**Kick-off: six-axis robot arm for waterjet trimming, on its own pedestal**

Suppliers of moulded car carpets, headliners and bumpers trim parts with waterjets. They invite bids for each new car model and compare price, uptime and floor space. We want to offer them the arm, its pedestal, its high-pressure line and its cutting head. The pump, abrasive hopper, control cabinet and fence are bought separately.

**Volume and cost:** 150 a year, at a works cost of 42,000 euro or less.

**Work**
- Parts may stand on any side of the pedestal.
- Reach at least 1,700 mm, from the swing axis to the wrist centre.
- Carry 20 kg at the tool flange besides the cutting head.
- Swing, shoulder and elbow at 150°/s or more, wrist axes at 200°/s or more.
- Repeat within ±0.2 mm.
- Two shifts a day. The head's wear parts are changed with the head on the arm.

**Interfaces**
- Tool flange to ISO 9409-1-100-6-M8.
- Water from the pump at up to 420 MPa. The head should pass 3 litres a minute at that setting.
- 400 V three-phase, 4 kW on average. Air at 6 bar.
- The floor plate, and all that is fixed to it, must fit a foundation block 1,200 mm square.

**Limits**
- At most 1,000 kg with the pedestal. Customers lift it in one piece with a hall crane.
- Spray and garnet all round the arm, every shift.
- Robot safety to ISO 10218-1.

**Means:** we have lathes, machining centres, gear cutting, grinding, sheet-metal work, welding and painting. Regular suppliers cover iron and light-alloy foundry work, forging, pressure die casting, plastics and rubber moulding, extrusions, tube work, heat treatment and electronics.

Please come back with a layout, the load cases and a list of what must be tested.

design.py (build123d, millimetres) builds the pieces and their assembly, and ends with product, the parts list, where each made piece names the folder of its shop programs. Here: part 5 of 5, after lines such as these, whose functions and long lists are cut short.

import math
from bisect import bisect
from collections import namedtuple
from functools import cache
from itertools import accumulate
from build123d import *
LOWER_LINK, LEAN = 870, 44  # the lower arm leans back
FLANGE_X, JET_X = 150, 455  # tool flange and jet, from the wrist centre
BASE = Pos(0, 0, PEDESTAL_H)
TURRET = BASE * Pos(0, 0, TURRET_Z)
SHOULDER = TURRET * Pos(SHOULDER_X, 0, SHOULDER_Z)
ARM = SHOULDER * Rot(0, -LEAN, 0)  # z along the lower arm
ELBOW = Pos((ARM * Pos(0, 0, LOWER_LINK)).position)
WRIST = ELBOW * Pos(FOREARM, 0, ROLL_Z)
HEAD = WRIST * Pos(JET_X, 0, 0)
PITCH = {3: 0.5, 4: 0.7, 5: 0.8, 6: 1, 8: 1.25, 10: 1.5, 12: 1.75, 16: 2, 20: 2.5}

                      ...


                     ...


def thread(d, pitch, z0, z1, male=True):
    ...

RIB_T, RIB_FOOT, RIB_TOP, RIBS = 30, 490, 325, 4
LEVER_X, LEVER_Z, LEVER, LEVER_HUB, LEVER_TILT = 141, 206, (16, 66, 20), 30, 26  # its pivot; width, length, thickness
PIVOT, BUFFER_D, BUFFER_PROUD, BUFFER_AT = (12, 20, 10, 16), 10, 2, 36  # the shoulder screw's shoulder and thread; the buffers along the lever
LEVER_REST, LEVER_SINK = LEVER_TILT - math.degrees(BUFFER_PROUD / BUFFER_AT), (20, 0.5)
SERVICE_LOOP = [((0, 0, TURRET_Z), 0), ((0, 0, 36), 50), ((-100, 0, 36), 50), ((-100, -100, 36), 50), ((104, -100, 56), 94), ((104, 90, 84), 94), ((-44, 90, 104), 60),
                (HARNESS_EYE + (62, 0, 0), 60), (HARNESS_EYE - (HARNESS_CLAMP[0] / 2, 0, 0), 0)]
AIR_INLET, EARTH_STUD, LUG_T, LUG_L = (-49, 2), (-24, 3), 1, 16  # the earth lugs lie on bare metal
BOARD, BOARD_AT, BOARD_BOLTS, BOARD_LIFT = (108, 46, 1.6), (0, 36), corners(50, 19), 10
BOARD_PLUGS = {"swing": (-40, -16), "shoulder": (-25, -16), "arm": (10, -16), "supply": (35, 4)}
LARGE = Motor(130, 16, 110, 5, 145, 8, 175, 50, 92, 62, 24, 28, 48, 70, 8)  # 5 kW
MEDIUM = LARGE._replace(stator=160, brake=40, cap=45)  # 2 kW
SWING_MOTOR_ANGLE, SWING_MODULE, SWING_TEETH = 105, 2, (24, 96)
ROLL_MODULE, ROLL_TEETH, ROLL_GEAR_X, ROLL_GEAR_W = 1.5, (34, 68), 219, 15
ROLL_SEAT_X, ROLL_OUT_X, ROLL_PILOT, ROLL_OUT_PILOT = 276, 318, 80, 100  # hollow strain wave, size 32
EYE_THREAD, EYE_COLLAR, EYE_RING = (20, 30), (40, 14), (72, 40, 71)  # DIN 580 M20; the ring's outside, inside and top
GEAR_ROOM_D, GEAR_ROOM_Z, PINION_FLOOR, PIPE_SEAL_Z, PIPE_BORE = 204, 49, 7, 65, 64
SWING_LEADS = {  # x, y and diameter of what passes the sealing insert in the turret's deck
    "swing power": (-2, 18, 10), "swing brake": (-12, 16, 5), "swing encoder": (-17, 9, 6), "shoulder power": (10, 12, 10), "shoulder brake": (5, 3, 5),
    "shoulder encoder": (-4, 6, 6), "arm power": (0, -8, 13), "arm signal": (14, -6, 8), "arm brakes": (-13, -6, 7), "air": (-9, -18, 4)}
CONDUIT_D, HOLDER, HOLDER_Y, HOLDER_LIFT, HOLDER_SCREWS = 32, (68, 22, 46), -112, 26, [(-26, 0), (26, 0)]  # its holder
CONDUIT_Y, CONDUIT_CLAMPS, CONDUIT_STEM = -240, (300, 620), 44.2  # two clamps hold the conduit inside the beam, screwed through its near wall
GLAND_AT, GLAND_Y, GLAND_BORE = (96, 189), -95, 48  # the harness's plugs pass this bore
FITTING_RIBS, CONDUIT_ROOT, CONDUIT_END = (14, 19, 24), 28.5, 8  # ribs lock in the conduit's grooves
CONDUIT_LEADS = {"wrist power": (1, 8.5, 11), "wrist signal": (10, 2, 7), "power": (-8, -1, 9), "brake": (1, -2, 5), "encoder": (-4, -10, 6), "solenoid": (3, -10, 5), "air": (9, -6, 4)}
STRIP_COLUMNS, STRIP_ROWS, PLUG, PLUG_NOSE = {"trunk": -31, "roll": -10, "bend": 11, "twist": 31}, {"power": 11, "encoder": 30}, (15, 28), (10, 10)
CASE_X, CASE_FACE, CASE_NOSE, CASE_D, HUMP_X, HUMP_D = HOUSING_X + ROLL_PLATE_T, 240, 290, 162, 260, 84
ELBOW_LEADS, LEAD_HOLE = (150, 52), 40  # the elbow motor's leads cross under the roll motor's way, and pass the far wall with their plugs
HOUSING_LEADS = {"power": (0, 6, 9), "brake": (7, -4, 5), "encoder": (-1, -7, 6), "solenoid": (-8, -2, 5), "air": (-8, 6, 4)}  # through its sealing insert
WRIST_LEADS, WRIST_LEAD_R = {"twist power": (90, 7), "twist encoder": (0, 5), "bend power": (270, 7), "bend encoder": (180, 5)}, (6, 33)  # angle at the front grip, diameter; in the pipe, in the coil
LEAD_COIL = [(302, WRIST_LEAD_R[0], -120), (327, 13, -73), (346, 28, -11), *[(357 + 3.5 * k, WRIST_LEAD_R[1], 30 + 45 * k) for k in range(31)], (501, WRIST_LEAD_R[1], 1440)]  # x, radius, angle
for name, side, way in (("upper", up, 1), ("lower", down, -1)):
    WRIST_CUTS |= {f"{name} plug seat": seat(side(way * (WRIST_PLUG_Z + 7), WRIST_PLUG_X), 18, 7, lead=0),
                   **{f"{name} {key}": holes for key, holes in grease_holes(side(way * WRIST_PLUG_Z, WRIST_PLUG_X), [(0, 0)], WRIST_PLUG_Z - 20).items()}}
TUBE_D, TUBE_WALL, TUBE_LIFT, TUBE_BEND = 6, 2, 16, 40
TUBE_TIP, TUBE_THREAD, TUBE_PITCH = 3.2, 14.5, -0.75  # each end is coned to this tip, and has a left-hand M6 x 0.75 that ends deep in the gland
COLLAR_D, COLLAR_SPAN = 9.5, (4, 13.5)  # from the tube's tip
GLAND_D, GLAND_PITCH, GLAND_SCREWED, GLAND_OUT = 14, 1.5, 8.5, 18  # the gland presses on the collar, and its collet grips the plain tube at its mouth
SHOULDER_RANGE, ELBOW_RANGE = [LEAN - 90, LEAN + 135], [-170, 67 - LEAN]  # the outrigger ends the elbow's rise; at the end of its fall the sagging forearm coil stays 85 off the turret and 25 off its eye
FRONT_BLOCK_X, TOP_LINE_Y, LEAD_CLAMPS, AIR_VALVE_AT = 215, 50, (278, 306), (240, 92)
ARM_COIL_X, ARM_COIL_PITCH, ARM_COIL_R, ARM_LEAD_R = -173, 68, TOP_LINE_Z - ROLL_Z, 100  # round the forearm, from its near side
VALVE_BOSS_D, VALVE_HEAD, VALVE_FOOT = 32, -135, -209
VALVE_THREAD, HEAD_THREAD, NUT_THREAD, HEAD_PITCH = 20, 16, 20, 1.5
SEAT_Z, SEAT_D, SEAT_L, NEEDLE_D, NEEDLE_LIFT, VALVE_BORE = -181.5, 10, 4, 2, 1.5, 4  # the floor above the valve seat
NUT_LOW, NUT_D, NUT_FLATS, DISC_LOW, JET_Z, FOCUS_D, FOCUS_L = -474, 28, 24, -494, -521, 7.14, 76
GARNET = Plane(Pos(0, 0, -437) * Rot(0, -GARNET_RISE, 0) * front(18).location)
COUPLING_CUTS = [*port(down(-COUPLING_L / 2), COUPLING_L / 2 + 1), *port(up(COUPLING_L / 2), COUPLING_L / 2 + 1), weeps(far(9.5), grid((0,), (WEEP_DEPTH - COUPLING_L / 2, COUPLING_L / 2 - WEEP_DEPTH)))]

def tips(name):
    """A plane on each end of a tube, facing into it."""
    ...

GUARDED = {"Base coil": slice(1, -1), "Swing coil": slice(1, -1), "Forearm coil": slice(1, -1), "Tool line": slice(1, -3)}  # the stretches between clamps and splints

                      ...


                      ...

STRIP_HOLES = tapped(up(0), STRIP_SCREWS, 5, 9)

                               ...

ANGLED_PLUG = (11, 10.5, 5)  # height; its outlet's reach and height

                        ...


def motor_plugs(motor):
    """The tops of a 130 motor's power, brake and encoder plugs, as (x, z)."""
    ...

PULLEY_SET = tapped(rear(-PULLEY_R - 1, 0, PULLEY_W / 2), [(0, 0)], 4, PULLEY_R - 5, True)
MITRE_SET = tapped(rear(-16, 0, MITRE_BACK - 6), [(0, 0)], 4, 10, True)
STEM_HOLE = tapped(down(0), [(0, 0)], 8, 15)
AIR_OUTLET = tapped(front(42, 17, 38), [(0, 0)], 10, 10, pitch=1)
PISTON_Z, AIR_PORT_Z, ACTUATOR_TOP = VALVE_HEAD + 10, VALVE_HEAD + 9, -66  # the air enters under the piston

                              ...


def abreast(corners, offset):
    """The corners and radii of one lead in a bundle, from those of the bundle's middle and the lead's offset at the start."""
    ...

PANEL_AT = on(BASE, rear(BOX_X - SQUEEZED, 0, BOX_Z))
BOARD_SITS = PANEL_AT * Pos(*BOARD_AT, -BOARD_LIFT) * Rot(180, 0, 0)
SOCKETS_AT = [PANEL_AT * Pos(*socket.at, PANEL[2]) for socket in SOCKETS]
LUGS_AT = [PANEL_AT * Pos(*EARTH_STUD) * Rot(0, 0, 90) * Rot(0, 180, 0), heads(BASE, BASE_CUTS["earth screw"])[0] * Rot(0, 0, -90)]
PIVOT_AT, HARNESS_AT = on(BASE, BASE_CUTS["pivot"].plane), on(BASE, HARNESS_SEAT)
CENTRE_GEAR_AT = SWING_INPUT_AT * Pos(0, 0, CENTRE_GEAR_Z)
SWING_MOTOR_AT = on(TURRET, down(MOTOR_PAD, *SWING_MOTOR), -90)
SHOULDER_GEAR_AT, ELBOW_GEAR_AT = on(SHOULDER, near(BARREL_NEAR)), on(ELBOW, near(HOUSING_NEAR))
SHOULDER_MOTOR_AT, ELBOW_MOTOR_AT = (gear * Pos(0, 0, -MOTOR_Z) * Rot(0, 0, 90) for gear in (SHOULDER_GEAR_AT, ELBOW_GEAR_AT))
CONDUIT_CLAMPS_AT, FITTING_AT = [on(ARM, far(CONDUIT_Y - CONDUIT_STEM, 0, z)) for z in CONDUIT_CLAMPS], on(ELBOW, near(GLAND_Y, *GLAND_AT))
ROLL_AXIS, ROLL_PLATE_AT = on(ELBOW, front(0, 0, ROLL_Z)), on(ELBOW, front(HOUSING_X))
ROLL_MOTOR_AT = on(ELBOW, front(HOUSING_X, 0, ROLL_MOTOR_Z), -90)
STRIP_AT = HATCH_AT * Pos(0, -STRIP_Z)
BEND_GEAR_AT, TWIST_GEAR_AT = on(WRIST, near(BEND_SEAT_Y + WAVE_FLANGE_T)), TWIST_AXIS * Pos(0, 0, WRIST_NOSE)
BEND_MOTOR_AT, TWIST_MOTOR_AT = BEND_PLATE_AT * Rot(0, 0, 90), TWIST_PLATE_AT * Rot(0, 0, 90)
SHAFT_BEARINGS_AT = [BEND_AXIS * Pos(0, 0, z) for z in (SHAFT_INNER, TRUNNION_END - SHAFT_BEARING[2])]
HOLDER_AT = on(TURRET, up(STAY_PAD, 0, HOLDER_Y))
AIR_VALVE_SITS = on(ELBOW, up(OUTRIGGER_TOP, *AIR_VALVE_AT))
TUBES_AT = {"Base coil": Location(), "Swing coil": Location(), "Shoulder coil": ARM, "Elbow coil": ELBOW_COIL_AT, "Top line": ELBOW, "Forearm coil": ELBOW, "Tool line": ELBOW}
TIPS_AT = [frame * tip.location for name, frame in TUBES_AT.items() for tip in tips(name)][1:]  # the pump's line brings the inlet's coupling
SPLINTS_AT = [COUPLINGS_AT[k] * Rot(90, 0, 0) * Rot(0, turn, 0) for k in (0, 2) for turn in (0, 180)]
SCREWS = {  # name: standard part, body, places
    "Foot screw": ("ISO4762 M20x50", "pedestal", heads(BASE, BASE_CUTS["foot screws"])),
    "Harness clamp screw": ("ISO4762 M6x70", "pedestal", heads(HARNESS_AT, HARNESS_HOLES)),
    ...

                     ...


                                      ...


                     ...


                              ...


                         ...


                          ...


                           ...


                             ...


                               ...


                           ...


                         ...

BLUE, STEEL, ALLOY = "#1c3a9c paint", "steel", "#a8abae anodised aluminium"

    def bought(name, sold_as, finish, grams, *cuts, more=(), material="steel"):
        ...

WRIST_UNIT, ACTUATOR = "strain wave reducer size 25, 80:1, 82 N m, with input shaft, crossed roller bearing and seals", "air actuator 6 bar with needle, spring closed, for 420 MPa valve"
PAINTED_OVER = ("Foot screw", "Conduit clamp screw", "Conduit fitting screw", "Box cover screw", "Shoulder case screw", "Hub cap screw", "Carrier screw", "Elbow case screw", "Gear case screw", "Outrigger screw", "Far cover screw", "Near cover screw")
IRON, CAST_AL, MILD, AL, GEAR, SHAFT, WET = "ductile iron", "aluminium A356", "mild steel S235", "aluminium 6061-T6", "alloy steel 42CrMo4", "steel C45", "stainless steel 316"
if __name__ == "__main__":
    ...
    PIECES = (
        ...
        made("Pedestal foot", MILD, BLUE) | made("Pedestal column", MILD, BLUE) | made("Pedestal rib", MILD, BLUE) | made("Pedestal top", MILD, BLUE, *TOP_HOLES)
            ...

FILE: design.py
        | {name: piece for side in ("inner", "outer") for name, piece in bought(f"Thin bearing {side} ring", "stainless ball bearing 61818-2RS", STEEL, 140, material="stainless steel 420").items()}
        | {f"Shaft bearing {side} ring": {"bought": "BEARING 6902"} for side in ("inner", "outer")}  # with contact seals and C3 clearance, of whose 11 to 25 um the shaft's fit takes 9
        | bought("Swing pipe seal", "lip seal 60x75x8 NBR", "black rubber", 18, material="rubber NBR") | bought("Input seal", "lip seal 40x55x8 NBR", "black rubber", 13, material="rubber NBR")
        | bought("Roll pipe seal", "lip seal 32x42x5 NBR", "black rubber", 5, material="rubber NBR") | bought("Wrist seal", "lip seal 95x115x7 NBR", "black rubber", 30, material="rubber NBR")
        | bought("Pipe grommet", "split sealing grommet for ten cables in a 64 hole, EPDM", "black rubber", 42, material="rubber EPDM")
        | bought("Lead grommet", "split sealing grommet for five cables in a 40 hole, EPDM", "black rubber", 19, material="rubber EPDM")
        | bought("Roll pipe grip", "split cable grip for four cables in a 25 hole, EPDM", "black rubber", 7, material="rubber EPDM")
        | bought("Neck grip", "split cable grip for four cables in an 84 hole, EPDM", "black rubber", 62, material="rubber EPDM")
        | bought("Cup plug", "cup plug DIN 443 10", "zinc steel", 1.2)
        | bought("Conduit grommet", "split sealing grommet for seven cables in a 48 hole, EPDM", "black rubber", 19, material="rubber EPDM")
        | bought("Conduit fitting", "half of a split flanged fitting that locks on 32 corrugated conduit", BLUE, 38, material="PA6")
        | bought("Conduit clamp", "clamp with lid and M8 stem for 32 corrugated conduit", "black plastic", 18, STEM_HOLE, material="PA6")
        | bought("Drain plug", "sintered drain plug M10x1", "stainless steel", 3, more=[thread(10, 1, -1, -9)], material=WET)
        | bought("Harness clamp base", "block clamp DIN 3015 group 6 for 54, lower half", "black plastic", 42, material="PP")
        | bought("Harness clamp cap", "block clamp DIN 3015 group 6 for 54, upper half", "black plastic", 41, material="PP")
        | bought("Harness grip", "split insert for ten cables in a 54 block clamp, EPDM", "black rubber", 70, material="rubber EPDM")
        | bought("Stop dog", "hardened dowel pin ISO 8734 20x50", STEEL, 122) | bought("Stop buffer", "polyurethane buffer rod 10x20, 90 Shore A", "black rubber", 2, material="TPU")
        | bought("Pivot screw", "shoulder screw ISO 7379 12x20, M10", BLUE, 43, more=[thread(PIVOT[2], PITCH[PIVOT[2]], 0, -PIVOT[3])])
        | {name: piece for coil in GUARDED for name, piece in bought(f"{coil} sleeve", "clear adhesive-lined shrink sleeving for 6 mm tube, wall 0.75", "clear", round(0.015 * guard_line(coil).length), material="TPE").items()}
        | bought("Grease plug", "screw plug DIN 908 M8x1 with its sealing ring", BLUE, 6, more=[thread(8, 1, 0, -8)])
        | bought("Earth lug", "ring terminal M5 for 4 mm2", "tin", 2, material="copper") | bought("Toothed lock washer", "toothed lock washer DIN 6798 A 5.3", "zinc steel", 0.4)
        | bought("Pulley", "timing pulley HTD 24-5M-09, bore 14 with keyway", "aluminium", 35, PULLEY_SET, material="aluminium")
        | bought("Bend belt", "timing belt HTD 530-5M-09", "black rubber", 20, material="rubber CR") | bought("Twist belt", "timing belt HTD 720-5M-09", "black rubber", 27, material="rubber CR")
        | bought("Mitre gear", "mitre gear module 1.5, 25 teeth, hardened, bore 14 with keyway", STEEL, 105, MITRE_SET)
        | bought("Mitre key", "parallel key DIN 6885 A 5x5x14", STEEL, 3) | bought("Pulley key", "parallel key DIN 6885 A 5x5x12", STEEL, 2)
        | bought("Swing pinion washer", "shaft end washer 8.4x30x3", STEEL, 15) | bought("Roll pinion washer", "shaft end washer 5.3x20x2", STEEL, 5)
        | bought("Eye bolt", "lifting eye bolt DIN 580 M20, 1200 kg", BLUE, 450, more=[thread(EYE_THREAD[0], PITCH[EYE_THREAD[0]], 0, -EYE_THREAD[1])])
        | bought("Lifting plate", "etched plate 70x40x1, lift the arm only with its pedestal bolted on", "stainless steel", 22, material="stainless steel 304")
        | bought("Power socket", "keyed circular flange socket MIL-DTL-5015 40-10 with its gasket, 500 V, 9 contacts of 46 A, 16 of 13 A, 4 of 80 A", "#4d5238 paint", 290, material="aluminium")
        | bought("Socket", "keyed circular flange socket MIL-DTL-5015 28-21 with its gasket, 37 contacts of 13 A", "#4d5238 paint", 110, material="aluminium")
        | bought("Socket strip", "distributor with two keyed inlets, three keyed power sockets 630 V 12 A and three keyed encoder sockets", "black plastic", 95, STRIP_HOLES, material="PA6-GF30")
        | bought("Power plug", "keyed latching motor plug 630 V 12 A", "black plastic", 14, material="PA6-GF30") | bought("Encoder plug", "keyed latching encoder plug", "dark grey plastic", 12, material="PA6-GF30")
        | bought("Trunk power plug", "keyed latching harness plug 630 V 6 A, 16 contacts", "black plastic", 20, material="PA6-GF30")
        | bought("Trunk encoder plug", "keyed latching harness plug for three encoders", "dark grey plastic", 16, material="PA6-GF30")
        | bought("Motor power plug", "keyed latching angled motor plug 630 V 12 A", "black plastic", 8, material="PA6-GF30")
        | bought("Motor encoder plug", "keyed latching angled encoder plug", "dark grey plastic", 7, material="PA6-GF30")
        | bought("Standoff", "hexagon spacer M3x10, tapped through", "brass", 2, more=[thread(3, 0.5, 0, BOARD_LIFT, False)], material="brass")
        | bought("Clamp base", "two-screw tube clamp for 6 mm, lower half", "#b4bcc4 plastic", 9, material="PP") | bought("Clamp cap", "two-screw tube clamp for 6 mm, upper half", "#b4bcc4 plastic", 7, material="PP")
        | bought("Gland", "anti-vibration gland M14x1.5 with its collet, for 6 mm tube, 420 MPa", "stainless steel", 22, more=[thread(GLAND_D, GLAND_PITCH, 2, -GLAND_SCREWED)], material=WET)
        | bought("Collar", "collar M6x0.75 left-hand, for 6 mm tube, 420 MPa", "stainless steel", 3, more=[thread(TUBE_D, TUBE_PITCH, *COLLAR_SPAN, False)], material=WET)
        | bought("Coupling", "cone and thread coupling for 6 mm tube, 420 MPa", "stainless steel", 65, *COUPLING_CUTS, material=WET)
        | bought("Air valve", "3/2 solenoid air valve 24 V 2 W with filter regulator", "#c4c6c8 paint", 520, AIR_OUTLET, material="aluminium")
        | bought("Air outlet", "push-in fitting M10x1 for 4 mm hose", "brass", 17, more=[thread(10, 1, 0, -7)], material="brass")
        | bought("Air actuator", ACTUATOR, "#2c2c2e anodised aluminium", 900, more=[thread(VALVE_THREAD, HEAD_PITCH, VALVE_HEAD + 1, VALVE_HEAD - VALVE_THREAD), thread(10, 1, ACTUATOR_TOP, -78, False)], material="aluminium")
        | bought("Valve needle", ACTUATOR, "stainless steel", 170, material="stainless steel 420")
        | bought("Air inlet", "push-in bulkhead union M10x1 for 4 mm hose", "brass", 20, more=[thread(10, 1, 0, -12)], material="brass")
        | bought("Breather", "sintered breather M10x1", "brass", 18, more=[thread(10, 1, 0, -10)], material="brass")
        | bought("Needle seal", "polyurethane needle seal 2x8x3.8 with its back-up ring, 420 MPa", "white plastic", 1, material="TPU")
        | bought("Garnet inlet", "hose barb M6 for abrasive hose", "stainless steel", 5, more=[thread(6, 1, 0, -6)], material=WET)
        | bought("Valve seat", "waterjet valve seat with two cones, hardened", "stainless steel", 3, material="stainless steel 420") | bought("Orifice", "sapphire orifice 0.35 in its coned mount", "stainless steel", 4, material=WET)
        | bought("Mixing tube", "carbide mixing tube 7.14 x 1.02 x 76", "#55575a paint", 42, material="tungsten carbide") | bought("Ferrule", "polyurethane ferrule for 7.14 mixing tube, squeezed by its nut", "black plastic", 1, material="TPU")
        | bought("Conduit holder", "holder with lid for 32 corrugated conduit", "black plastic", 16, material="PA6")
        | {"Foot dowel": {"bought": "ISO2338 12x30"}, "Tool dowel": {"bought": "ISO2338 8x24"}, "Stud nut": {"bought": "ISO4032 M12"}, "Dome nut": {"bought": "DIN1587 M12"},
           "Roll dowel": {"bought": "ISO2338 8x40"}, "Bracket dowel": {"bought": "ISO2338 6x16"}, "Valve dowel": {"bought": "ISO2338 6x16"},
           "Earth nut": {"bought": "ISO4032 M5"}, "Air inlet nut": {"bought": "ISO4035 M10x1"}}
        | {name: {"bought": standard, **({"finish": BLUE} if name in PAINTED_OVER else {})} for name, (standard, _, _) in SCREWS.items()})

    # The forearm coil bends to 310 at full roll. Beyond 50 degrees of bend its sleeve would rub on the forearm, with 6 N, and the last 15 of 125 degrees upward
    # would press it on harder, so a safety-rated limit in the controller holds the bend to 50.
    SPRINGS = [("Swing coil", "pedestal", "turret"), ("Shoulder coil", "turret", "lower arm"), ("Elbow coil", "lower arm", "elbow"), ("Tool line", "elbow", "tool")]
    BODIES = {
        "pedestal": one("Pedestal foot", "Base", "Swing reducer carrier"),
        "stop lever": one("Stop lever"),
        "turret": one("Turret", "Swing reducer case", "Thin bearing outer ring", "Swing pipe seal", "Eye bolt", "Lifting plate", "Shoulder reducer case", "Input seal", "Conduit holder", "Coil stay", "Coil strut", "Pipe grommet",
                      "Stop dog", "Swing coil", "Swing coil sleeve", "Coupling-2", "Shoulder coil") + fittings(3, 4)
        + fixed_part("Large", 1) + fixed_part("Large", 2) + many("Shoulder stud", 3) + many("Stud nut", 3) + many("Dome nut", 3) + clamps(3, 6) + many("Grease plug", 4),
        "swing input": one("Swing reducer input", "Centre gear", "Thin bearing inner ring"),
        "swing rotor": one("Large motor rotor", "Swing pinion", "Swing pinion washer"),
        "shoulder rotor": one("Large motor rotor-2", "Shoulder reducer input"),
        "lower arm": one("Lower arm", "Shoulder reducer output", "Elbow reducer output", "Shoulder cap", "Elbow cap", "Coil carrier", "Coil cheek", "Junction block")
        + many("Carrier post", 4) + many("Elbow stud", 3) + many("Stud nut", 4, 6) + many("Dome nut", 4, 6) + many("Conduit clamp", 2) + fittings(5, 6),
        "elbow": one("Elbow housing", "Elbow reducer case", "Input seal-2", "Lead grommet", "Conduit grommet", "Hatch gasket", "Hatch", "Roll motor plate", "Roll gear case", "Roll pipe", "Roll reducer spline", "Outrigger", "Gusset",
                     "Socket strip", "Roll pipe grip", "Junction block-2", "Corner block", "Air valve", "Air outlet", "Elbow coil", "Top line", "Forearm coil", "Forearm coil sleeve", "Coupling-3",
                     "Drain plug", "Trunk power plug", "Trunk encoder plug") + motor_plugs_of(1) + many("Conduit fitting", 2) + many("Outrigger post", 4) + many("Coupling splint", 3, 4)
        + fixed_part("Elbow", 1) + fixed_part("Small", 1) + fittings(7, 12) + clamps(7, 8) + clamps(11, 12) + many("Grease plug", 5, 8) + many("Power plug", 3) + many("Encoder plug", 3) + many("Roll dowel", 2),
        "elbow rotor": one("Elbow motor rotor", "Elbow reducer input"),
        "roll input": one("Roll reducer generator", "Roll wheel", "Roll pipe seal"),
        "roll rotor": one("Small motor rotor", "Roll pinion", "Roll pinion washer"),
        "forearm": one("Forearm", "Roll reducer output", "Wrist reducer case", "Thin bearing outer ring-2", "Wrist seal", "Neck grip", "Bend belt", "Twist belt")
        + many("Forearm cover", 2) + many("Cover gasket", 2) + many("Wrist motor plate", 2) + fixed_part("Small", 2) + fixed_part("Small", 3) + motor_plugs_of(2) + motor_plugs_of(3),
        "bend input": one("Bend wave generator", "Pulley"),
        "bend rotor": one("Small motor rotor-2", "Pulley-2"),
        "twist rotor": one("Small motor rotor-3", "Pulley-4"),
        "wrist": one("Wrist body", "Wrist reducer output", "Wrist reducer case-2", "Wrist nose", "Trunnion", "Bearing retainer", "Thin bearing inner ring-2") + many("Shaft bearing outer ring", 2)
        + many("Grease plug", 9, 10),
        "twist shaft": one("Twist shaft", "Shaft spacer", "Mitre key", "Pulley key", "Mitre gear", "Pulley-3") + many("Shaft bearing inner ring", 2),
        "twist input": one("Twist wave generator", "Mitre gear-2"),
        "tool": one("Wrist reducer output-2", "Tool flange", "Tool dowel", "Tool adapter", "Tool bracket", "Clamp riser", "Valve body", "Air actuator", "Breather", "Needle seal", "Valve seat", "Nozzle tube",
                    "Orifice", "Mixing body", "Garnet inlet", "Mixing tube", "Ferrule", "Nozzle nut", "Splash disc", "Nozzle liner", "Tool line", "Tool line sleeve")
        + fittings(13, 13) + clamps(9, 10) + many("Bracket dowel", 2) + many("Valve dowel", 2),
        "needle": one("Valve needle"),
    }
    for name, (_, body, _) in SCREWS.items():
        BODIES[body] += every(name)

    X, Y, Z, BACK, NEAR, DOWN = [1, 0, 0], [0, 1, 0], [0, 0, 1], [-1, 0, 0], [0, -1, 0], [0, 0, -1]
    def hinge(name, body, moves, frame, axis, span=None): return {"name": name, "type": "hinge", "on": body, "moves": moves, "at": at(frame), "axis": axis, **({"range": span} if span else {})}
    def spinning(name, body, frame, axis): return hinge(name, body, name, frame, axis)
    def put(copies, source=None, travel=60): return {"put": one(copies) if isinstance(copies, str) else copies, **({"from": source, "travel": travel} if source else {})}
    def drive_in(name, travel=None):
        standard, _, places = SCREWS[name]
        return put(every(name), way(places[0], 0, 0, 1), travel or screw_size(standard)[1] + 20)
    def group(name, *work): return {"group": name, "steps": list(work)}
    def fit(name, source, travel): return put([f"@{name}"], source, travel)
    def bend_in(name, *path): return {"put": [name] if name[0] == "@" else one(name), "path": list(path)}
    def clamped(first, last, source, screw): return [put(many("Clamp cap", first, last), source, 30), drive_in(screw)]

    def off_tip(k): return way(TIPS_AT[k - 1], 0, 0, -1)
    def dressed(*ends): return [put(f"{name}-{k}", off_tip(k), 50) for k in ends for name in ("Gland", "Collar")]
    def laid_in(name, k, then): return bend_in(f"@{name}", way(TIPS_AT[k - 1], 0, 0, 20), then)
    def sleeved(name): return [put(name), {"put": one(f"{name} sleeve"), "along": f"{name}-1"}]

    def splinted(first, screw):
        """Both halves, then each one's two screws; all come in between the coil's turns."""
        paths = [(way(half, 0, 0, 22), way(SPLINTS_AT[first - 1], -120, 0, 0)) for half in SPLINTS_AT[first - 1:first + 1]]
        return [{"put": copies, "path": list(path)} for copies, path in zip((one(f"Coupling splint-{first}"), one(f"Coupling splint-{first + 1}"), many(screw, 2), many(screw, 3, 4)), 2 * paths)]

    STRIP_PLUGS = one("Trunk power plug", "Trunk encoder plug") + many("Power plug", 3) + many("Encoder plug", 3)
    ORDER = [
        put("Pedestal foot"), put("Pedestal column", Z), put(many("Pedestal rib", RIBS), Z, 400), put("Pedestal top", Z), put("Inlet post", Z),
        group("base line", *sleeved("Base coil")), put(many("Clamp base", 2), BACK, 30), bend_in("@base line", [-6, 0, 0], [0, 0, 400]), *clamped(1, 2, BACK, "Inlet clamp screw"), *dressed(1), put("Coupling", off_tip(1), 40),
        group("swing line", *sleeved("Swing coil"), *dressed(2, 3), put("Coupling-2", off_tip(3), 40)), laid_in("swing line", 2, [0, 0, 400]), *splinted(1, "Base splint screw"), put(many("Foot dowel", 2), Z),
        group("swing drive", put(one("Swing reducer case", "Swing reducer carrier", "Swing reducer input")), put("Centre gear", Z), drive_in("Centre gear screw"), put(bearing("Thin", 1), Z)),
        group("panel", put("Connector plate"), put("Power socket", BACK), drive_in("Power socket screw"), put("Socket", BACK), drive_in("Socket screw"), put("Air inlet", BACK), put("Air inlet nut", X),
              drive_in("Earth stud"), put("Earth lug", X), put("Toothed lock washer", X), put("Earth nut", X), put(many("Standoff", 4), X), drive_in("Standoff screw"), put("Brake board", X), drive_in("Board screw")),
        group("base", put("Base"), put(many("Cup plug", 8), Z, 70), put(many("Stop buffer", 2), X, 30), put("Stop lever", X, 30), put("Pivot screw", X)),
        group("swing unit", put("Turret"), put("Stop dog", DOWN), put("Swing pipe seal", DOWN, 100), fit("swing drive", DOWN, 100), drive_in("Swing case screw"), fit("base", DOWN, 100), drive_in("Swing carrier screw", 250),
              put("Swing pipe", DOWN, 400), drive_in("Swing pipe screw", 220), put("Earth lug-2", DOWN, 220), put("Toothed lock washer-2", DOWN, 220), drive_in("Earth screw", 220),
              put(many("Grease plug", 2), Z, 30), put(many("Grease plug", 3, 4), Y, 30), put("Eye bolt", Z), put("Lifting plate", Y, 30)),
        fit("swing unit", Z, 60), *[{"put": many("Foot screw", k, k + 1), "path": [[0, 0, 60], [x, 0, 0]]} for k, x in ((1, -400), (3, 400))],
        # the harness comes made up on the connector plate; its plugs go up the swing pipe one by one, and the split grips close round it afterwards
        put("Panel gasket", BACK), fit("panel", BACK, 60), drive_in("Panel screw"), put("Pipe grommet", Z, 12),
        *[bend_in(name, way(HARNESS_AT, 0, 0, 40), [-20, 0, 0], [0, -170, 0]) for name in ("Harness clamp base", "Harness grip", "Harness clamp cap")], drive_in("Harness clamp screw", 200),
        put("Box gasket", NEAR, 30), put("Box cover", NEAR, 30), drive_in("Box cover screw"),
        group("swing motor", put(whole("Large", 1)), put("Swing pinion", DOWN), put("Swing pinion washer", DOWN), drive_in("Swing pinion screw")), fit("swing motor", Z, 120), drive_in("Swing motor screw"),
        put("Conduit holder", Z, 10), drive_in("Holder screw"),
        put("Input seal", NEAR, 80), put(one("Shoulder reducer case", "Shoulder reducer output", "Shoulder reducer input"), NEAR, 80), drive_in("Shoulder case screw"),
        put(whole("Large", 2), Y, 90), drive_in("Shoulder motor screw"), drive_in("Shoulder input screw", 70),
        bend_in("Lower arm", [0, -10, 0], way(ARM, 0, 0, 300)), drive_in("Shoulder hub screw", 240), put("Shoulder cap", NEAR, 200), put(many("Hub cap screw", 3), NEAR, 200),

        *[bend_in(f"Conduit clamp-{k + 1}", [0, 5, 0], way(ARM, 0, 0, LOWER_LINK - z), [0, -150, 0]) for k, z in enumerate(CONDUIT_CLAMPS)], drive_in("Conduit clamp screw"),
        put("Coil stay", NEAR, 90), drive_in("Stay screw"),
        group("elbow unit", put("Elbow housing"), put("Drain plug", DOWN, 15), put(many("Grease plug", 5, 6), Y, 200),
              put("Input seal-2", NEAR, 80), put(one("Elbow reducer case", "Elbow reducer output", "Elbow reducer input"), NEAR, 80), drive_in("Elbow case screw"),
              put(whole("Elbow", 1), Y, 240), drive_in("Elbow motor screw", 190), drive_in("Elbow input screw", 70)),
        fit("elbow unit", Y, 60), drive_in("Elbow hub screw"), put("Elbow cap", NEAR, 20), put(many("Hub cap screw", 4, 6), NEAR, 30),
        put("Lead grommet", Y, 120), put("Conduit grommet", NEAR, 20), put("Conduit fitting", Z), put("Conduit fitting-2", NEAR), drive_in("Conduit fitting screw"),
        group("twist drive", put(one("Wrist reducer case-2", "Wrist reducer output-2", "Twist wave generator")), put("Mitre gear-2", BACK), drive_in("Input mitre set screw")),
        group("twist shaft", put("Twist shaft"), put(bearing("Shaft", 1), NEAR, 70)),  # each bearing is pressed by its inner ring
        group("trunnion", put("Trunnion"), fit("twist shaft", Y, 80), put(bearing("Shaft", 2), NEAR, 40), put("Mitre key", X, 10), put("Mitre gear", Y, 30),
              drive_in("Shaft mitre set screw"), put("Shaft spacer", NEAR, 40), put("Pulley key", X, 10)),
        group("bend motor", put("Wrist motor plate"), put(whole("Small", 2), NEAR), drive_in("Bend motor screw"), put("Pulley-2", Y, 30), drive_in("Bend rotor set screw")),
        group("twist motor", put("Wrist motor plate-2"), put(whole("Small", 3), Y), drive_in("Twist motor screw"), put("Pulley-4", NEAR, 30), drive_in("Twist rotor set screw")),
        group("roll plate", put("Roll motor plate"), put("Roll pipe", BACK, 130), drive_in("Roll pipe screw"), put(many("Roll dowel", 2), X)),
        group("tool flange", put("Tool flange"), put("Tool dowel", X)),  # pressed on the bench, so that the force stays out of the twist reducer's bearing
        group("roll motor", put(whole("Small", 1)), put("Roll pinion", X, 30), put("Roll pinion washer", X, 20), drive_in("Roll pinion screw")),
        # the wrist's coiled leads are laid in the neck first and gripped through a side window; their rear plugs pass the roll pipe one by one, before its grip goes in
        group("forearm unit", put("Forearm"), bend_in("Neck grip", [90, 0, 0], [0, 140, 0]), put("Wrist seal", NEAR), put("Wrist body", X, 160), put("Grease plug-9", Z), put("Grease plug-10", DOWN),
              put(one("Wrist reducer case", "Wrist reducer output", "Bend wave generator"), Y), drive_in("Bend case screw"), drive_in("Wrist screw", 130),
              fit("twist drive", X, 100), put("Wrist nose", X), drive_in("Nose screw"), fit("tool flange", X, 60), drive_in("Flange screw"),
              fit("trunnion", NEAR, 80), put(bearing("Thin", 2), NEAR), put("Bearing retainer", NEAR), drive_in("Trunnion screw"),
              put("Pulley", Y, 30), drive_in("Bend input set screw"), put("Pulley-3", NEAR, 30), drive_in("Twist pulley set screw"),
              fit("bend motor", Y, 170), drive_in("Bend plate screw"), fit("twist motor", NEAR, 170), drive_in("Twist plate screw"), put(motor_plugs_of(2), NEAR, 11), put(motor_plugs_of(3), Y, 11),
              {"put": one("Bend belt"), "in_place": "wound"}, {"put": one("Twist belt"), "in_place": "wound"},  # closed belts, laid on with the motors slid in
              put("Cover gasket", Y), put("Forearm cover", Y), drive_in("Far cover screw"), put("Cover gasket-2", NEAR), put("Forearm cover-2", NEAR), drive_in("Near cover screw"),
              put(one("Roll reducer spline", "Roll reducer output", "Roll reducer generator"), BACK), drive_in("Forearm screw"), put("Roll gear case", BACK, 80), drive_in("Roll spline screw", 80),
              put("Roll wheel", BACK, 30), drive_in("Roll wheel screw"), put("Roll pipe seal", BACK, 20), fit("roll plate", BACK, 130), put("Roll pipe grip", BACK, 20),
              put("Grease plug-7", X, 20), put("Grease plug-8", Y, 20)),
        fit("forearm unit", X, 160), *[{"put": many("Gear case screw", k, k + 3), "path": [[50, 0, 0], [0, y, 0]]} for k, y in ((1, -120), (5, 120))],
        group("hatch", put("Hatch"), put("Socket strip", X), drive_in("Strip screw"), put(STRIP_PLUGS, DOWN, 20)),
        fit("roll motor", BACK, 260), drive_in("Roll motor screw", 240), put(motor_plugs_of(1), BACK, 110), put("Hatch gasket", BACK, 20), fit("hatch", BACK, 60), drive_in("Hatch screw"),
        group("elbow spool", put("Coil carrier"), put(many("Elbow stud", 3), NEAR), put(many("Stud nut", 4, 6), Y, 30)),
        put(many("Carrier post", 4), NEAR), fit("elbow spool", NEAR, 60), drive_in("Carrier screw"),
        put(many("Shoulder stud", 3), NEAR), put(many("Stud nut", 3), Y, 20),
        group("shoulder line", put("Shoulder coil"), *dressed(4, 5)), laid_in("shoulder line", 4, [0, -160, 0]), put("Junction block", off_tip(5), 30), drive_in("Coupling screw"),
        group("elbow line", put("Elbow coil"), *dressed(6)), laid_in("elbow line", 6, [0, -160, 0]), put("Coil cheek", NEAR), put(many("Dome nut", 4, 6), NEAR),
        group("strut", put("Coil strut"), put(many("Clamp base", 3, 6), Y)), fit("strut", NEAR, 140), put(many("Dome nut", 3), NEAR), *clamped(3, 6, Y, "Strut clamp screw"),
        group("outrigger", put("Outrigger"), put("Gusset", [0, 0.7071, -0.7071]), put(many("Clamp base", 7, 8), NEAR)),
        put(many("Outrigger post", 4), Z), fit("outrigger", Z, 160), drive_in("Outrigger screw"), *clamped(7, 8, NEAR, "Drop clamp screw"), *dressed(7), put("Air valve", Z, 120), drive_in("Air valve screw"), put("Air outlet", X, 20),
        group("top line", put("Top line"), *dressed(8, 9), put("Corner block", NEAR, 60), put("Junction block-2", X, 40)), fit("top line", Z, 60), drive_in("Corner screw"), drive_in("Block screw"),
        group("tool adapter", put("Tool adapter"), put(many("Bracket dowel", 2), X)), fit("tool adapter", X, 60), drive_in("Adapter screw"),
        group("wrist line", *sleeved("Tool line"), *dressed(12, 13), put("Coupling-3", off_tip(12), 40)),
        group("forearm line", *sleeved("Forearm coil"), *dressed(10, 11), fit("wrist line", off_tip(11), 30), *splinted(3, "Forearm splint screw")), fit("forearm line", X, 1000),
        *[bend_in(f"Clamp base-{k}", [64, 0, 0], [0, 0, -20], [0, 200, 0]) for k in (11, 12)], *clamped(11, 12, Z, "Lead clamp screw"),
        group("mixer", put("Mixing body"), put("Garnet inlet", way(GARNET.location, 0, 0, 1), 20), put("Mixing tube", DOWN, 40), put("Ferrule", DOWN, 70), put("Nozzle nut", DOWN, 90), put("Splash disc", DOWN)),
        group("head", put("Nozzle tube"), put("Nozzle liner", Z, 250), put("Valve seat", Z, 20), put("Orifice", DOWN, 20), fit("mixer", DOWN, 40), put("Valve body", Z, 40), put("Needle seal", Z, 40),
              put(one("Air actuator", "Valve needle"), Z, 80), put("Breather", Z, 20)),
        group("tool", put("Tool bracket"), put(many("Valve dowel", 2), NEAR), fit("head", NEAR, 80), drive_in("Valve screw")),
        fit("tool", X, 150), drive_in("Bracket screw"), put("Clamp riser", Z, 120), *[bend_in(f"Clamp base-{k}", [0, 0, 120], [0, 10, 0], [200, 0, 0]) for k in (10, 9)], *clamped(9, 10, NEAR, "Tool clamp screw"),
    ]

    WELDED = [["Pedestal column-1", "Pedestal foot-1"], ["Pedestal top-1", "Pedestal column-1"], ["Inlet post-1", "Pedestal foot-1"], ["Gusset-1", "Outrigger-1"],
              *[[rib, plate_] for rib in many("Pedestal rib", RIBS) for plate_ in ("Pedestal foot-1", "Pedestal column-1", "Pedestal top-1")]]  # MAG fillets
    PRESSED = [["Swing pipe seal-1", "Turret-1"], ["Input seal-1", "Turret-1"], ["Input seal-2", "Elbow housing-1"], ["Roll pipe seal-1", "Roll wheel-1"],
               ["Wrist seal-1", "Forearm-1"], ["Pipe grommet-1", "Turret-1"], ["Lead grommet-1", "Elbow housing-1"], ["Conduit grommet-1", "Elbow housing-1"],
               ["Roll pipe grip-1", "Roll pipe-1"], ["Neck grip-1", "Forearm-1"], *[[plug, "Base-1"] for plug in many("Cup plug", 8)],
               ["Thin bearing inner ring-1", "Centre gear-1"], ["Thin bearing inner ring-2", "Trunnion-1"],
               *[[pin, piece] for name, piece in (("Roll dowel", "Roll motor plate-1"), ("Bracket dowel", "Tool adapter-1"), ("Valve dowel", "Tool bracket-1")) for pin in many(name, 2)],
               ["Stop dog-1", "Turret-1"], *[[f"Shaft bearing inner ring-{k}", "Twist shaft-1"] for k in (1, 2)],
               *[[pin, "Pedestal top-1"] for pin in many("Foot dowel", 2)], ["Tool dowel-1", "Tool flange-1"], ["Ferrule-1", "Mixing tube-1"], ["Needle seal-1", "Valve body-1"]]
    BONDED = [["Thin bearing outer ring-1", "Turret-1"], ["Thin bearing outer ring-2", "Forearm-1"], ["Shaft bearing outer ring-1", "Trunnion-1"], ["Nozzle liner-1", "Nozzle tube-1"],  # with retaining compound
              ["Lifting plate-1", "Turret-1"], *[[buffer, "Base-1"] for buffer in many("Stop buffer", 2)], *[one(f"{coil} sleeve", coil) for coil in GUARDED]]
    SNAPPED = [["Splash disc-1", "Nozzle nut-1"], *[[plug, "Socket strip-1"] for plug in STRIP_PLUGS], *[[plug, f"Small motor brake-{k}"] for k in (1, 2, 3) for plug in motor_plugs_of(k)]]
    CLAMPED = [[cap, f"{tube}-1"] for tube, first in (("Base coil", 1), ("Shoulder coil", 3), ("Swing coil", 5), ("Elbow coil", 7), ("Tool line", 9), ("Forearm coil", 11)) for cap in many("Clamp cap", first, first + 1)]
    CLAMPED += [one("Harness clamp cap", "Harness grip")] + [[half, f"{tube}-1"] for tube, first in (("Base coil", 1), ("Forearm coil", 3)) for half in many("Coupling splint", first, first + 1)]

    # Supply: the controller stands in a cabinet of its own, with the six servo drives, the contactors and the stop button that opens them.
    #   Power socket: 400 V from the drives, which limit and fuse it. Shoulder (14 A, 29 A at peak), swing (7, 18) and elbow (6, 15) have contacts of 46 A,
    #   roll, bend and twist (2, 5) contacts of 13 A. Its shell is too large for the signal plug to enter, and the other way round.
    #   Earth: from an 80 A contact to the stud on the connector plate and on to the base; each motor's frame has a core in its power cable.
    #   Socket, signal: 5 V 1.5 A and the bus for six encoders; 24 V for the brakes and the solenoid, each with a return of its own that its drive, or its
    #   release key on the cabinet, switches to 0 V. The stop button brakes the drives, cuts the 24 V and then opens the contactors.
    #   Brake board: gives each brake a resettable fuse and a 33 V clamp, with which its current dies in a fraction of the time that a plain diode takes.
    #   Swing and shoulder motors: a power, a brake and an encoder cable each, up the swing pipe.
    #   Elbow, roll, bend and twist motors and the solenoid: their cores run in three trunk cables up the swing pipe, and in the conduit through the
    #   lower arm. The harness's tails go to the elbow motor's three plugs, the solenoid and two plugs in the socket strip. From the strip,
    #   a power and an encoder lead with a plug at each end go to each small motor. Every cable that a joint turns is rated for 180 degrees a metre.
    #   Air, 6 bar: Air inlet, swing pipe, conduit, air valve, then along the forearm coil to the actuator. The garnet hose comes with the hopper.
    def on_body(body, frame, *points): return [(body, (frame * Pos(*p)).position) for p in points]

    def cable(d, finish, stations, radius=None):
        """A cable through corners (body, point), each rounded to three diameters, to the radius given, or to one of its own."""
        (bodies, points), last = zip(*[station[:2] for station in stations]), len(stations) - 1
        legs, radii = [b - a for a, b in zip(points, points[1:])], [sum(station[2:]) or radius or 3.1 * d for station in stations[1:]]
        wanted = [0, *(r * math.tan(math.radians(a.get_angle(b) / 2)) + 0.1 for a, b, r in zip(legs, legs[1:], radii)), 0]
        through = [(bodies[0], points[0], legs[0])]
        for k in range(1, last):
            back = min(wanted[k] * leg.length / max(wanted[k] + other, leg.length) for leg, other in ((legs[k - 1], wanted[k - 1]), (legs[k], wanted[k + 1])))
            through += [(bodies[k], points[k] + leg.normalized() * way * back, leg) for leg, way in ((legs[k - 1], -1), (legs[k], 1))]
        through.append((bodies[-1], points[-1], legs[-1]))
        through = [b for a, b in zip([None, *through], through) if not a or (b[1] - a[1]).length > 1.5]
        return {"d": d, "finish": finish, "through": [[body, [round(v, 1) for v in point], [round(v, 3) for v in leg.normalized()]] for body, point, leg in through]}

    POWER, BRAKE, SIGNAL, EARTH, AIR = "black rubber", "dark grey rubber", "dark grey rubber", "#6aa82c rubber", "#c8d0d8 plastic"
    def in_bundle(body, frame, corners, offset): return [(body, (frame * Pos(point)).position, radius) for point, radius in abreast(corners, offset)]
    def from_socket(k, y, z, rise=23): return on_body("pedestal", SOCKETS_AT[k], (y, -z, -14), (y, -z, -14 - rise))
    def from_board(plug, rise=32): return on_body("pedestal", BOARD_SITS, (*BOARD_PLUGS[plug], 8), (*BOARD_PLUGS[plug], rise))
    def swing_lead(name, finish, start, top, end):
        x, y, d = SWING_LEADS[name]
        loop = in_bundle("pedestal", BASE, SERVICE_LOOP, (x, y, 0))[:0:-1]
        return cable(d, finish, start + [("pedestal", loop[0][1] - (min(3.1 * d, 22), 0, 0))] + loop[1:] + on_body("turret", TURRET, (x, y, PIPE_SEAL_Z), (x, y, top)) + end)
    def to_plug(body, frame, motor, k, beside=84):
        """The last corners of a lead, which enters an angled plug from a point beside it."""
        (x, z), half = motor_plugs(motor)[k], (15, 10, 9)[k]
        return on_body(body, frame, *[(x - half, y, z) for y in (beside, math.copysign(half, beside))])
    def to_motor(body, frame, lead, out): return on_body(body, on(frame, motor_socket(lead)), *[(ANGLED_PLUG[1] + x, 0, ANGLED_PLUG[2]) for x in (out, 0)])
    def into_conduit(x, z): return on_body("turret", HOLDER_AT, (x, 56, HOLDER_LIFT + z + 12), (x, 24, HOLDER_LIFT + z), (x, HOLDER[1] / 2, HOLDER_LIFT + z))
    def from_conduit(name, to): return on_body("elbow", FITTING_AT, *[(*CONDUIT_LEADS[name][:2], z) for z in (CONDUIT_END, GLAND_Y - to)])
    def housing_lead(name, finish, turn, to, end):
        """Down the near wall at y = turn, across under the roll pipe, and out through the far wall."""
        x, y, d = HOUSING_LEADS[name]
        return cable(d, finish, from_conduit(name, turn) + on_body("elbow", on(ELBOW, far(0, *ELBOW_LEADS)), (x, y, turn), (x, y, to)) + end)
    def from_strip(motor, lead, drop): return on_body("elbow", on(STRIP_AT, strip_socket(motor, lead)), (0, 0, PLUG[1]), (0, 0, PLUG[1] + drop))

    def wrist_lead(motor, lead, finish, slack, way_out):
        """From the strip in a loop that lets the hatch be drawn off, through the roll pipe, round the coil, and on to the motor."""
        (angle, d), power = WRIST_LEADS[f"{motor} {lead}"], lead == "power"
        turns = [(ROLL_AXIS * Pos(*polar(r, angle + turn), x)).position for x, r, turn in LEAD_COIL]
        entry, coil = turns[0] - (LEAD_COIL[0][0] - 176, 0, 0), Edge.make_spline(turns, [Vector(X)] * 2, scale=False)
        ends = (cable(d, finish, from_strip(motor, lead, 26 if power else 18) + on_body("elbow", ELBOW, *slack) + [("elbow", entry), ("elbow", turns[0])]),
                cable(d, finish, [("forearm", turns[-1]), ("forearm", turns[-1] + (24, 0, 0))] + on_body("forearm", WRIST, *way_out)
                      + to_motor("forearm", {"bend": BEND_MOTOR_AT, "twist": TWIST_MOTOR_AT}[motor], lead, 27 if power else 18)))
        between = [["elbow" if k < 24 else "forearm", [round(v, 1) for v in coil @ (k / 48)], [round(v, 3) for v in coil % (k / 48)]] for k in range(1, 48)]
        return ends[0] | {"through": ends[0]["through"] + between + ends[1]["through"]}

    HOSE_R = ARM_COIL_R + 6.5  # the air hose is tied to the outside of the forearm coil, where nothing rubs

    def round_forearm(first, last):
        """Corners round the forearm, from one angle of its coil to another; beyond the wrist centre they go with the wrist."""
        stations = []
        for angle in range(first, last, 30):
            x = ARM_COIL_X + ARM_COIL_PITCH * angle / 360
            stations += on_body("wrist" if x > 0 else "elbow", WRIST, (x, *polar(HOSE_R / math.cos(math.radians(15)), 180 + angle)))
        return stations

    CABLES = [
        swing_lead("swing power", POWER, from_socket(0, 14, 16), 150, on_body("turret", TURRET, (53, 76, 150), (53, 214, 150)) + to_plug("turret", SWING_MOTOR_AT, LARGE, 0)),
        swing_lead("swing brake", BRAKE, from_board("swing"), 164, on_body("turret", TURRET, (46, 80, 164), (48, 197, 164)) + to_plug("turret", SWING_MOTOR_AT, LARGE, 1)),
        swing_lead("swing encoder", SIGNAL, from_socket(1, 0, 12), 172, on_body("turret", TURRET, (42, 80, 176), (44, 186, 176)) + to_plug("turret", SWING_MOTOR_AT, LARGE, 2)),
        swing_lead("shoulder power", POWER, from_socket(0, 22, -4), 143, on_body("turret", TURRET, (18, 56, 140), (66, 86, 138), (66, 195, 136)) + to_plug("turret", SHOULDER_MOTOR_AT, LARGE, 0)),
        swing_lead("shoulder brake", BRAKE, from_board("shoulder"), 128, on_body("turret", TURRET, (14, 44, 126), (60, 78, 126), (68, 238, 150)) + to_plug("turret", SHOULDER_MOTOR_AT, LARGE, 1)),
        swing_lead("shoulder encoder", SIGNAL, from_socket(1, 9, 0), 134, on_body("turret", TURRET, (8, 44, 134), (54, 88, 131), (60, 279, 140)) + to_plug("turret", SHOULDER_MOTOR_AT, LARGE, 2)),
        swing_lead("arm power", POWER, from_socket(0, 6, -8), 146, into_conduit(0, 7)),
        swing_lead("arm signal", SIGNAL, from_socket(1, 4, -13), 140, into_conduit(9, -3)),
        swing_lead("arm brakes", BRAKE, from_board("arm"), 136, into_conduit(-9, -3)),
        swing_lead("air", AIR, on_body("pedestal", PANEL_AT, (*AIR_INLET, -12), (*AIR_INLET, -36)), 125, into_conduit(0, -10)),
        cable(4, EARTH, from_socket(0, -20, -6) + on_body("pedestal", LUGS_AT[0], (0, -32, 38), (0, -32, 3), (0, -LUG_L, 3))),
        cable(4, EARTH, on_body("pedestal", LUGS_AT[0], (0, -LUG_L, 3), (0, -32, 3), (0, -32, 40), (0, 6, 120)) + on_body("pedestal", LUGS_AT[1], (0, -40, 44), (0, -25, 5), (0, -LUG_L, 3))),
        cable(7, BRAKE, from_board("supply") + from_socket(1, -11, -3, 44)[::-1]),
        cable(CONDUIT_D, "#303032 plastic", on_body("turret", HOLDER_AT, (0, HOLDER[1] / 2, HOLDER_LIFT), (0, -150, HOLDER_LIFT)) + on_body("turret", SHOULDER, (96, -278, -92))
              + on_body("lower arm", ARM, (122, -262, 14), (20, -226, 116), (0, CONDUIT_Y, CONDUIT_CLAMPS[0] - 50), (0, CONDUIT_Y, CONDUIT_CLAMPS[1] + 50)) + on_body("elbow", ELBOW, (14, -218, -6), (-4, -292, 184), (GLAND_AT[0], -204, GLAND_AT[1]), (GLAND_AT[0], GLAND_Y - CONDUIT_END, GLAND_AT[1])), 3 * CONDUIT_D),
        housing_lead("power", POWER, -56, 200, on_body("elbow", ELBOW, (50, 200, 86)) + to_plug("elbow", ELBOW_MOTOR_AT, MEDIUM, 0, -50)),
        housing_lead("brake", BRAKE, -66, 222, on_body("elbow", ELBOW, (32, 222, 81)) + to_plug("elbow", ELBOW_MOTOR_AT, MEDIUM, 1, -32)),
        housing_lead("encoder", SIGNAL, -66, 210, to_plug("elbow", ELBOW_MOTOR_AT, MEDIUM, 2, -34)),
        housing_lead("solenoid", BRAKE, -69, 112, on_body("elbow", AIR_VALVE_SITS, (-90, 24, 18), (-50, 12, 50), (-20, 12, 50))),
        housing_lead("air", AIR, -69, 124, on_body("elbow", AIR_VALVE_SITS, (-70, 56, -14), (-21, 56, -14))),
        cable(11, POWER, from_conduit("wrist power", -50) + on_body("elbow", ELBOW, (171, -50, 198), (171, -40, 88)) + from_strip("trunk", "power", 27)[::-1]),  # slack for drawing the hatch off
        cable(7, SIGNAL, from_conduit("wrist signal", -62) + on_body("elbow", ELBOW, (159, -62, 191), (159, -40, 106)) + from_strip("trunk", "encoder", 22)[::-1]),
        cable(7, POWER, from_strip("roll", "power", 26) + to_motor("elbow", ROLL_MOTOR_AT, "power", 36)),
        cable(5, SIGNAL, from_strip("roll", "encoder", 18) + to_motor("elbow", ROLL_MOTOR_AT, "encoder", 32)),
        wrist_lead("bend", "power", POWER, [(76, 46, 118), (112, 46, 186), (150, 46, 112)], [(-340, -24, -64), (-260, -49, -69)]),
        wrist_lead("twist", "power", POWER, [(76, 64, 118), (112, 64, 186), (158, 64, 104)], [(-340, 30, 66)]),
        wrist_lead("bend", "encoder", SIGNAL, [(72, 46, 134), (112, 46, 196), (156, 46, 122)], [(-350, -46, -54), (-260, -49, -60)]),
        wrist_lead("twist", "encoder", SIGNAL, [(72, 64, 134), (112, 64, 196), (166, 62, 110)], [(-358, 46, 58)]),
        cable(4, AIR, on_body("elbow", on(AIR_VALVE_SITS, AIR_OUTLET.plane), (0, 0, 20), (0, 0, 50))
              + on_body("elbow", WRIST, (-500, TOP_LINE_Y, HOSE_R)) + [(*on_body("elbow", WRIST, (ARM_COIL_X, y, HOSE_R))[0], r) for y, r in ((TOP_LINE_Y, ARM_LEAD_R), (-HOSE_R, TUBE_BEND + HOSE_R - ARM_COIL_R))]
              + round_forearm(15, 360 * 5 + 120) + on_body("tool", WRIST, (210, 90, -130), (400, 90, -160), (JET_X, 95, AIR_PORT_Z), (JET_X, 54, AIR_PORT_Z)), HOSE_R),
    ]

    product = {
        "name": "Six-axis waterjet cutting robot",
        "yearly": 150,
        "pieces": PIECES,
        "bodies": BODIES,
        "joins": [[*pair, how] for how, pairs in (("weld", WELDED), ("press", PRESSED), ("glue", BONDED), ("snap", SNAPPED), ("clamp", CLAMPED)) for pair in pairs],
        "joints": [
            hinge("swing", "pedestal", "turret", TURRET, Z, [-180, 180]),
            hinge("shoulder", "turret", "lower arm", SHOULDER_GEAR_AT, Y, SHOULDER_RANGE),
            hinge("elbow", "lower arm", "elbow", ELBOW_GEAR_AT, Y, ELBOW_RANGE),
            # roll and twist wind the same coil, so the controller holds each, and their sum, to 180 either way; the bare arm turns 360.
            # In a bend the tool carries the coil's front turns with it
            hinge("roll", "elbow", "forearm", ROLL_AXIS * Pos(0, 0, CASE_NOSE + 10), X, [-180, 180]),
            hinge("bend", "forearm", "wrist", WRIST, Y, [-50, 50]),
            hinge("twist", "wrist", "tool", TWIST_GEAR_AT * Pos(0, 0, 25), X, [-180, 180]),
            {"name": "valve", "type": "slide", "on": "tool", "moves": "needle", "at": at(HEAD, 0, 0, PISTON_Z), "axis": Z, "range": [0, NEEDLE_LIFT]},
            hinge("stop lever", "pedestal", "stop lever", PIVOT_AT * Pos(0, 0, LEVER[2] / 2), X, [0, 2 * LEVER_REST]),
            spinning("swing input", "turret", CENTRE_GEAR_AT, Z), spinning("swing rotor", "turret", SWING_MOTOR_AT, Z),
            spinning("shoulder rotor", "turret", SHOULDER_MOTOR_AT, Y), spinning("elbow rotor", "elbow", ELBOW_MOTOR_AT, Y),
            spinning("roll input", "elbow", ROLL_AXIS * Pos(0, 0, ROLL_SEAT_X), X), spinning("roll rotor", "elbow", ROLL_MOTOR_AT, X),
            spinning("bend input", "forearm", BEND_GEAR_AT, Y), spinning("bend rotor", "forearm", BEND_MOTOR_AT, Y),
            spinning("twist input", "wrist", TWIST_GEAR_AT, X), spinning("twist shaft", "wrist", SHAFT_BEARINGS_AT[0], Y), spinning("twist rotor", "forearm", TWIST_MOTOR_AT, Y)],
        "stops": [{"joint": "valve", "at": 0, "between": one("Valve needle", "Valve seat")}, {"joint": "valve", "at": NEEDLE_LIFT, "between": one("Valve needle", "Air actuator")},
                  {"joint": "stop lever", "at": 0, "between": one("Stop lever", "Stop buffer-2")}, {"joint": "stop lever", "at": 2 * LEVER_REST, "between": one("Stop lever", "Stop buffer")}],
        "followers": [{"joint": "stop lever", "between": one("Stop lever", "Stop dog"), "pushed": True}],
        "couples": [
            {"follows": "swing input", "drive": "swing", "ratio": -36.75, "between": one("Swing reducer input", "Swing reducer carrier"), "unit": True},
            {"follows": "swing rotor", "drive": "swing input", "ratio": -SWING_TEETH[1] / SWING_TEETH[0], "between": one("Swing pinion", "Centre gear")},
            {"follows": "shoulder rotor", "drive": "shoulder", "ratio": 164, "between": one("Shoulder reducer input", "Shoulder reducer output"), "unit": True},
            {"follows": "elbow rotor", "drive": "elbow", "ratio": -153, "between": one("Elbow reducer input", "Elbow reducer output"), "unit": True},
            {"follows": "roll input", "drive": "roll", "ratio": -50, "between": one("Roll reducer generator", "Roll reducer output"), "unit": True},
            {"follows": "roll rotor", "drive": "roll input", "ratio": -ROLL_TEETH[1] / ROLL_TEETH[0], "between": one("Roll pinion", "Roll wheel")},
            {"follows": "bend input", "drive": "bend", "ratio": -80, "between": one("Bend wave generator", "Wrist reducer output"), "unit": True},
            {"follows": "bend rotor", "drive": "bend input", "between": one("Pulley-2", "Pulley"), "belt": "Bend belt-1"},
            {"follows": "twist input", "drive": "twist", "ratio": -80, "between": one("Twist wave generator", "Wrist reducer output-2"), "unit": True},
            {"follows": "twist shaft", "drive": "twist input", "ratio": 1, "between": one("Mitre gear", "Mitre gear-2")},  # a turn of the bend axis also rolls this pair, which the controller takes out
            {"follows": "twist rotor", "drive": "twist shaft", "between": one("Pulley-4", "Pulley-3"), "belt": "Twist belt-1"}],
        "springs": [{"copy": f"{piece}-1", **{end: [body, at(on(TUBES_AT[name], tip))] for end, body, tip in zip(("from", "to"), bodies, tips(name))}}
                    for name, *bodies in SPRINGS for piece in (name, f"{name} sleeve") if piece in PIECES],
        "drives": [  # the controller sets its ramps by reach and load, so that the swing and roll bearings stay within their tilt; the peaks are for a stop
            {"joint": "swing", "by": one("Large motor stator", "Large motor rotor"), "rated": 980, "peak": 2450, "speed": 180, "brake": True},
            {"joint": "shoulder", "by": one("Large motor stator-2", "Large motor rotor-2"), "rated": 2200, "peak": 4500, "speed": 178, "brake": True},
            {"joint": "elbow", "by": one("Elbow motor stator", "Elbow motor rotor"), "rated": 784, "peak": 1960, "speed": 178, "brake": True},
            {"joint": "roll", "by": one("Small motor stator", "Small motor rotor"), "rated": 99, "peak": 281, "speed": 250, "brake": True},
            {"joint": "bend", "by": one("Small motor stator-2", "Small motor rotor-2"), "rated": 82, "peak": 178, "speed": 250, "brake": True},
            {"joint": "twist", "by": one("Small motor stator-3", "Small motor rotor-3"), "rated": 82, "peak": 147, "speed": 360, "brake": True, "with": "bend"},
            {"joint": "valve", "by": one("Air actuator", "Valve needle"), "rated": 2700, "peak": 2700, "speed": 31, "brake": False}],  # its springs shut it without air
        "tools": [{"on": "Tool flange-1", "at": at(WRIST, FLANGE_X, 0, 0), "payload_kg": 20}],
        "cables": CABLES,
        "order": ORDER,
        "show": [
            {"move": {"swing": -35, "shoulder": 40, "elbow": -24, "bend": -16}, "seconds": 1.2},
            {"move": {"valve": NEEDLE_LIFT}, "seconds": 0.3},
            {"move": {"swing": 0, "shoulder": 62, "elbow": -52, "roll": 25, "bend": -10, "twist": -45}, "seconds": 1.2},
            {"move": {"swing": 35, "shoulder": 40, "elbow": -24, "roll": -25, "bend": -16, "twist": 45}, "seconds": 1.2},
            {"move": {"swing": -35, "shoulder": 26, "elbow": -20, "roll": 0, "bend": -6, "twist": 0}, "seconds": 1.2},
            {"move": {"valve": 0}, "seconds": 0.3},
            {"move": {"swing": 0, "shoulder": 0, "elbow": 0, "bend": 0}, "seconds": 1.2}],
        "stands": False,  # anchored to the floor inside a fence, which is the cell's and guards every moving link
        "mounted": one("Pedestal foot"),
        "spec": {"grams": 800000,
                 "volts": 400, "watts": 4000, "mates": [["Tool flange-1", "PCD 100"]],
                 # 3 litres a minute, given from the valve's inlet; the line to it has a bore of 2 or more throughout
                 "flows": [{"of": "water", "bar": 4200, "in": at(TIPS_AT[-1], 0, 0, -3), "out": at(HEAD, 0, 0, JET_Z + 2), "open": {"valve": NEEDLE_LIFT}, "shut": {"valve": 0}, "bore": 0.3}]},
    }
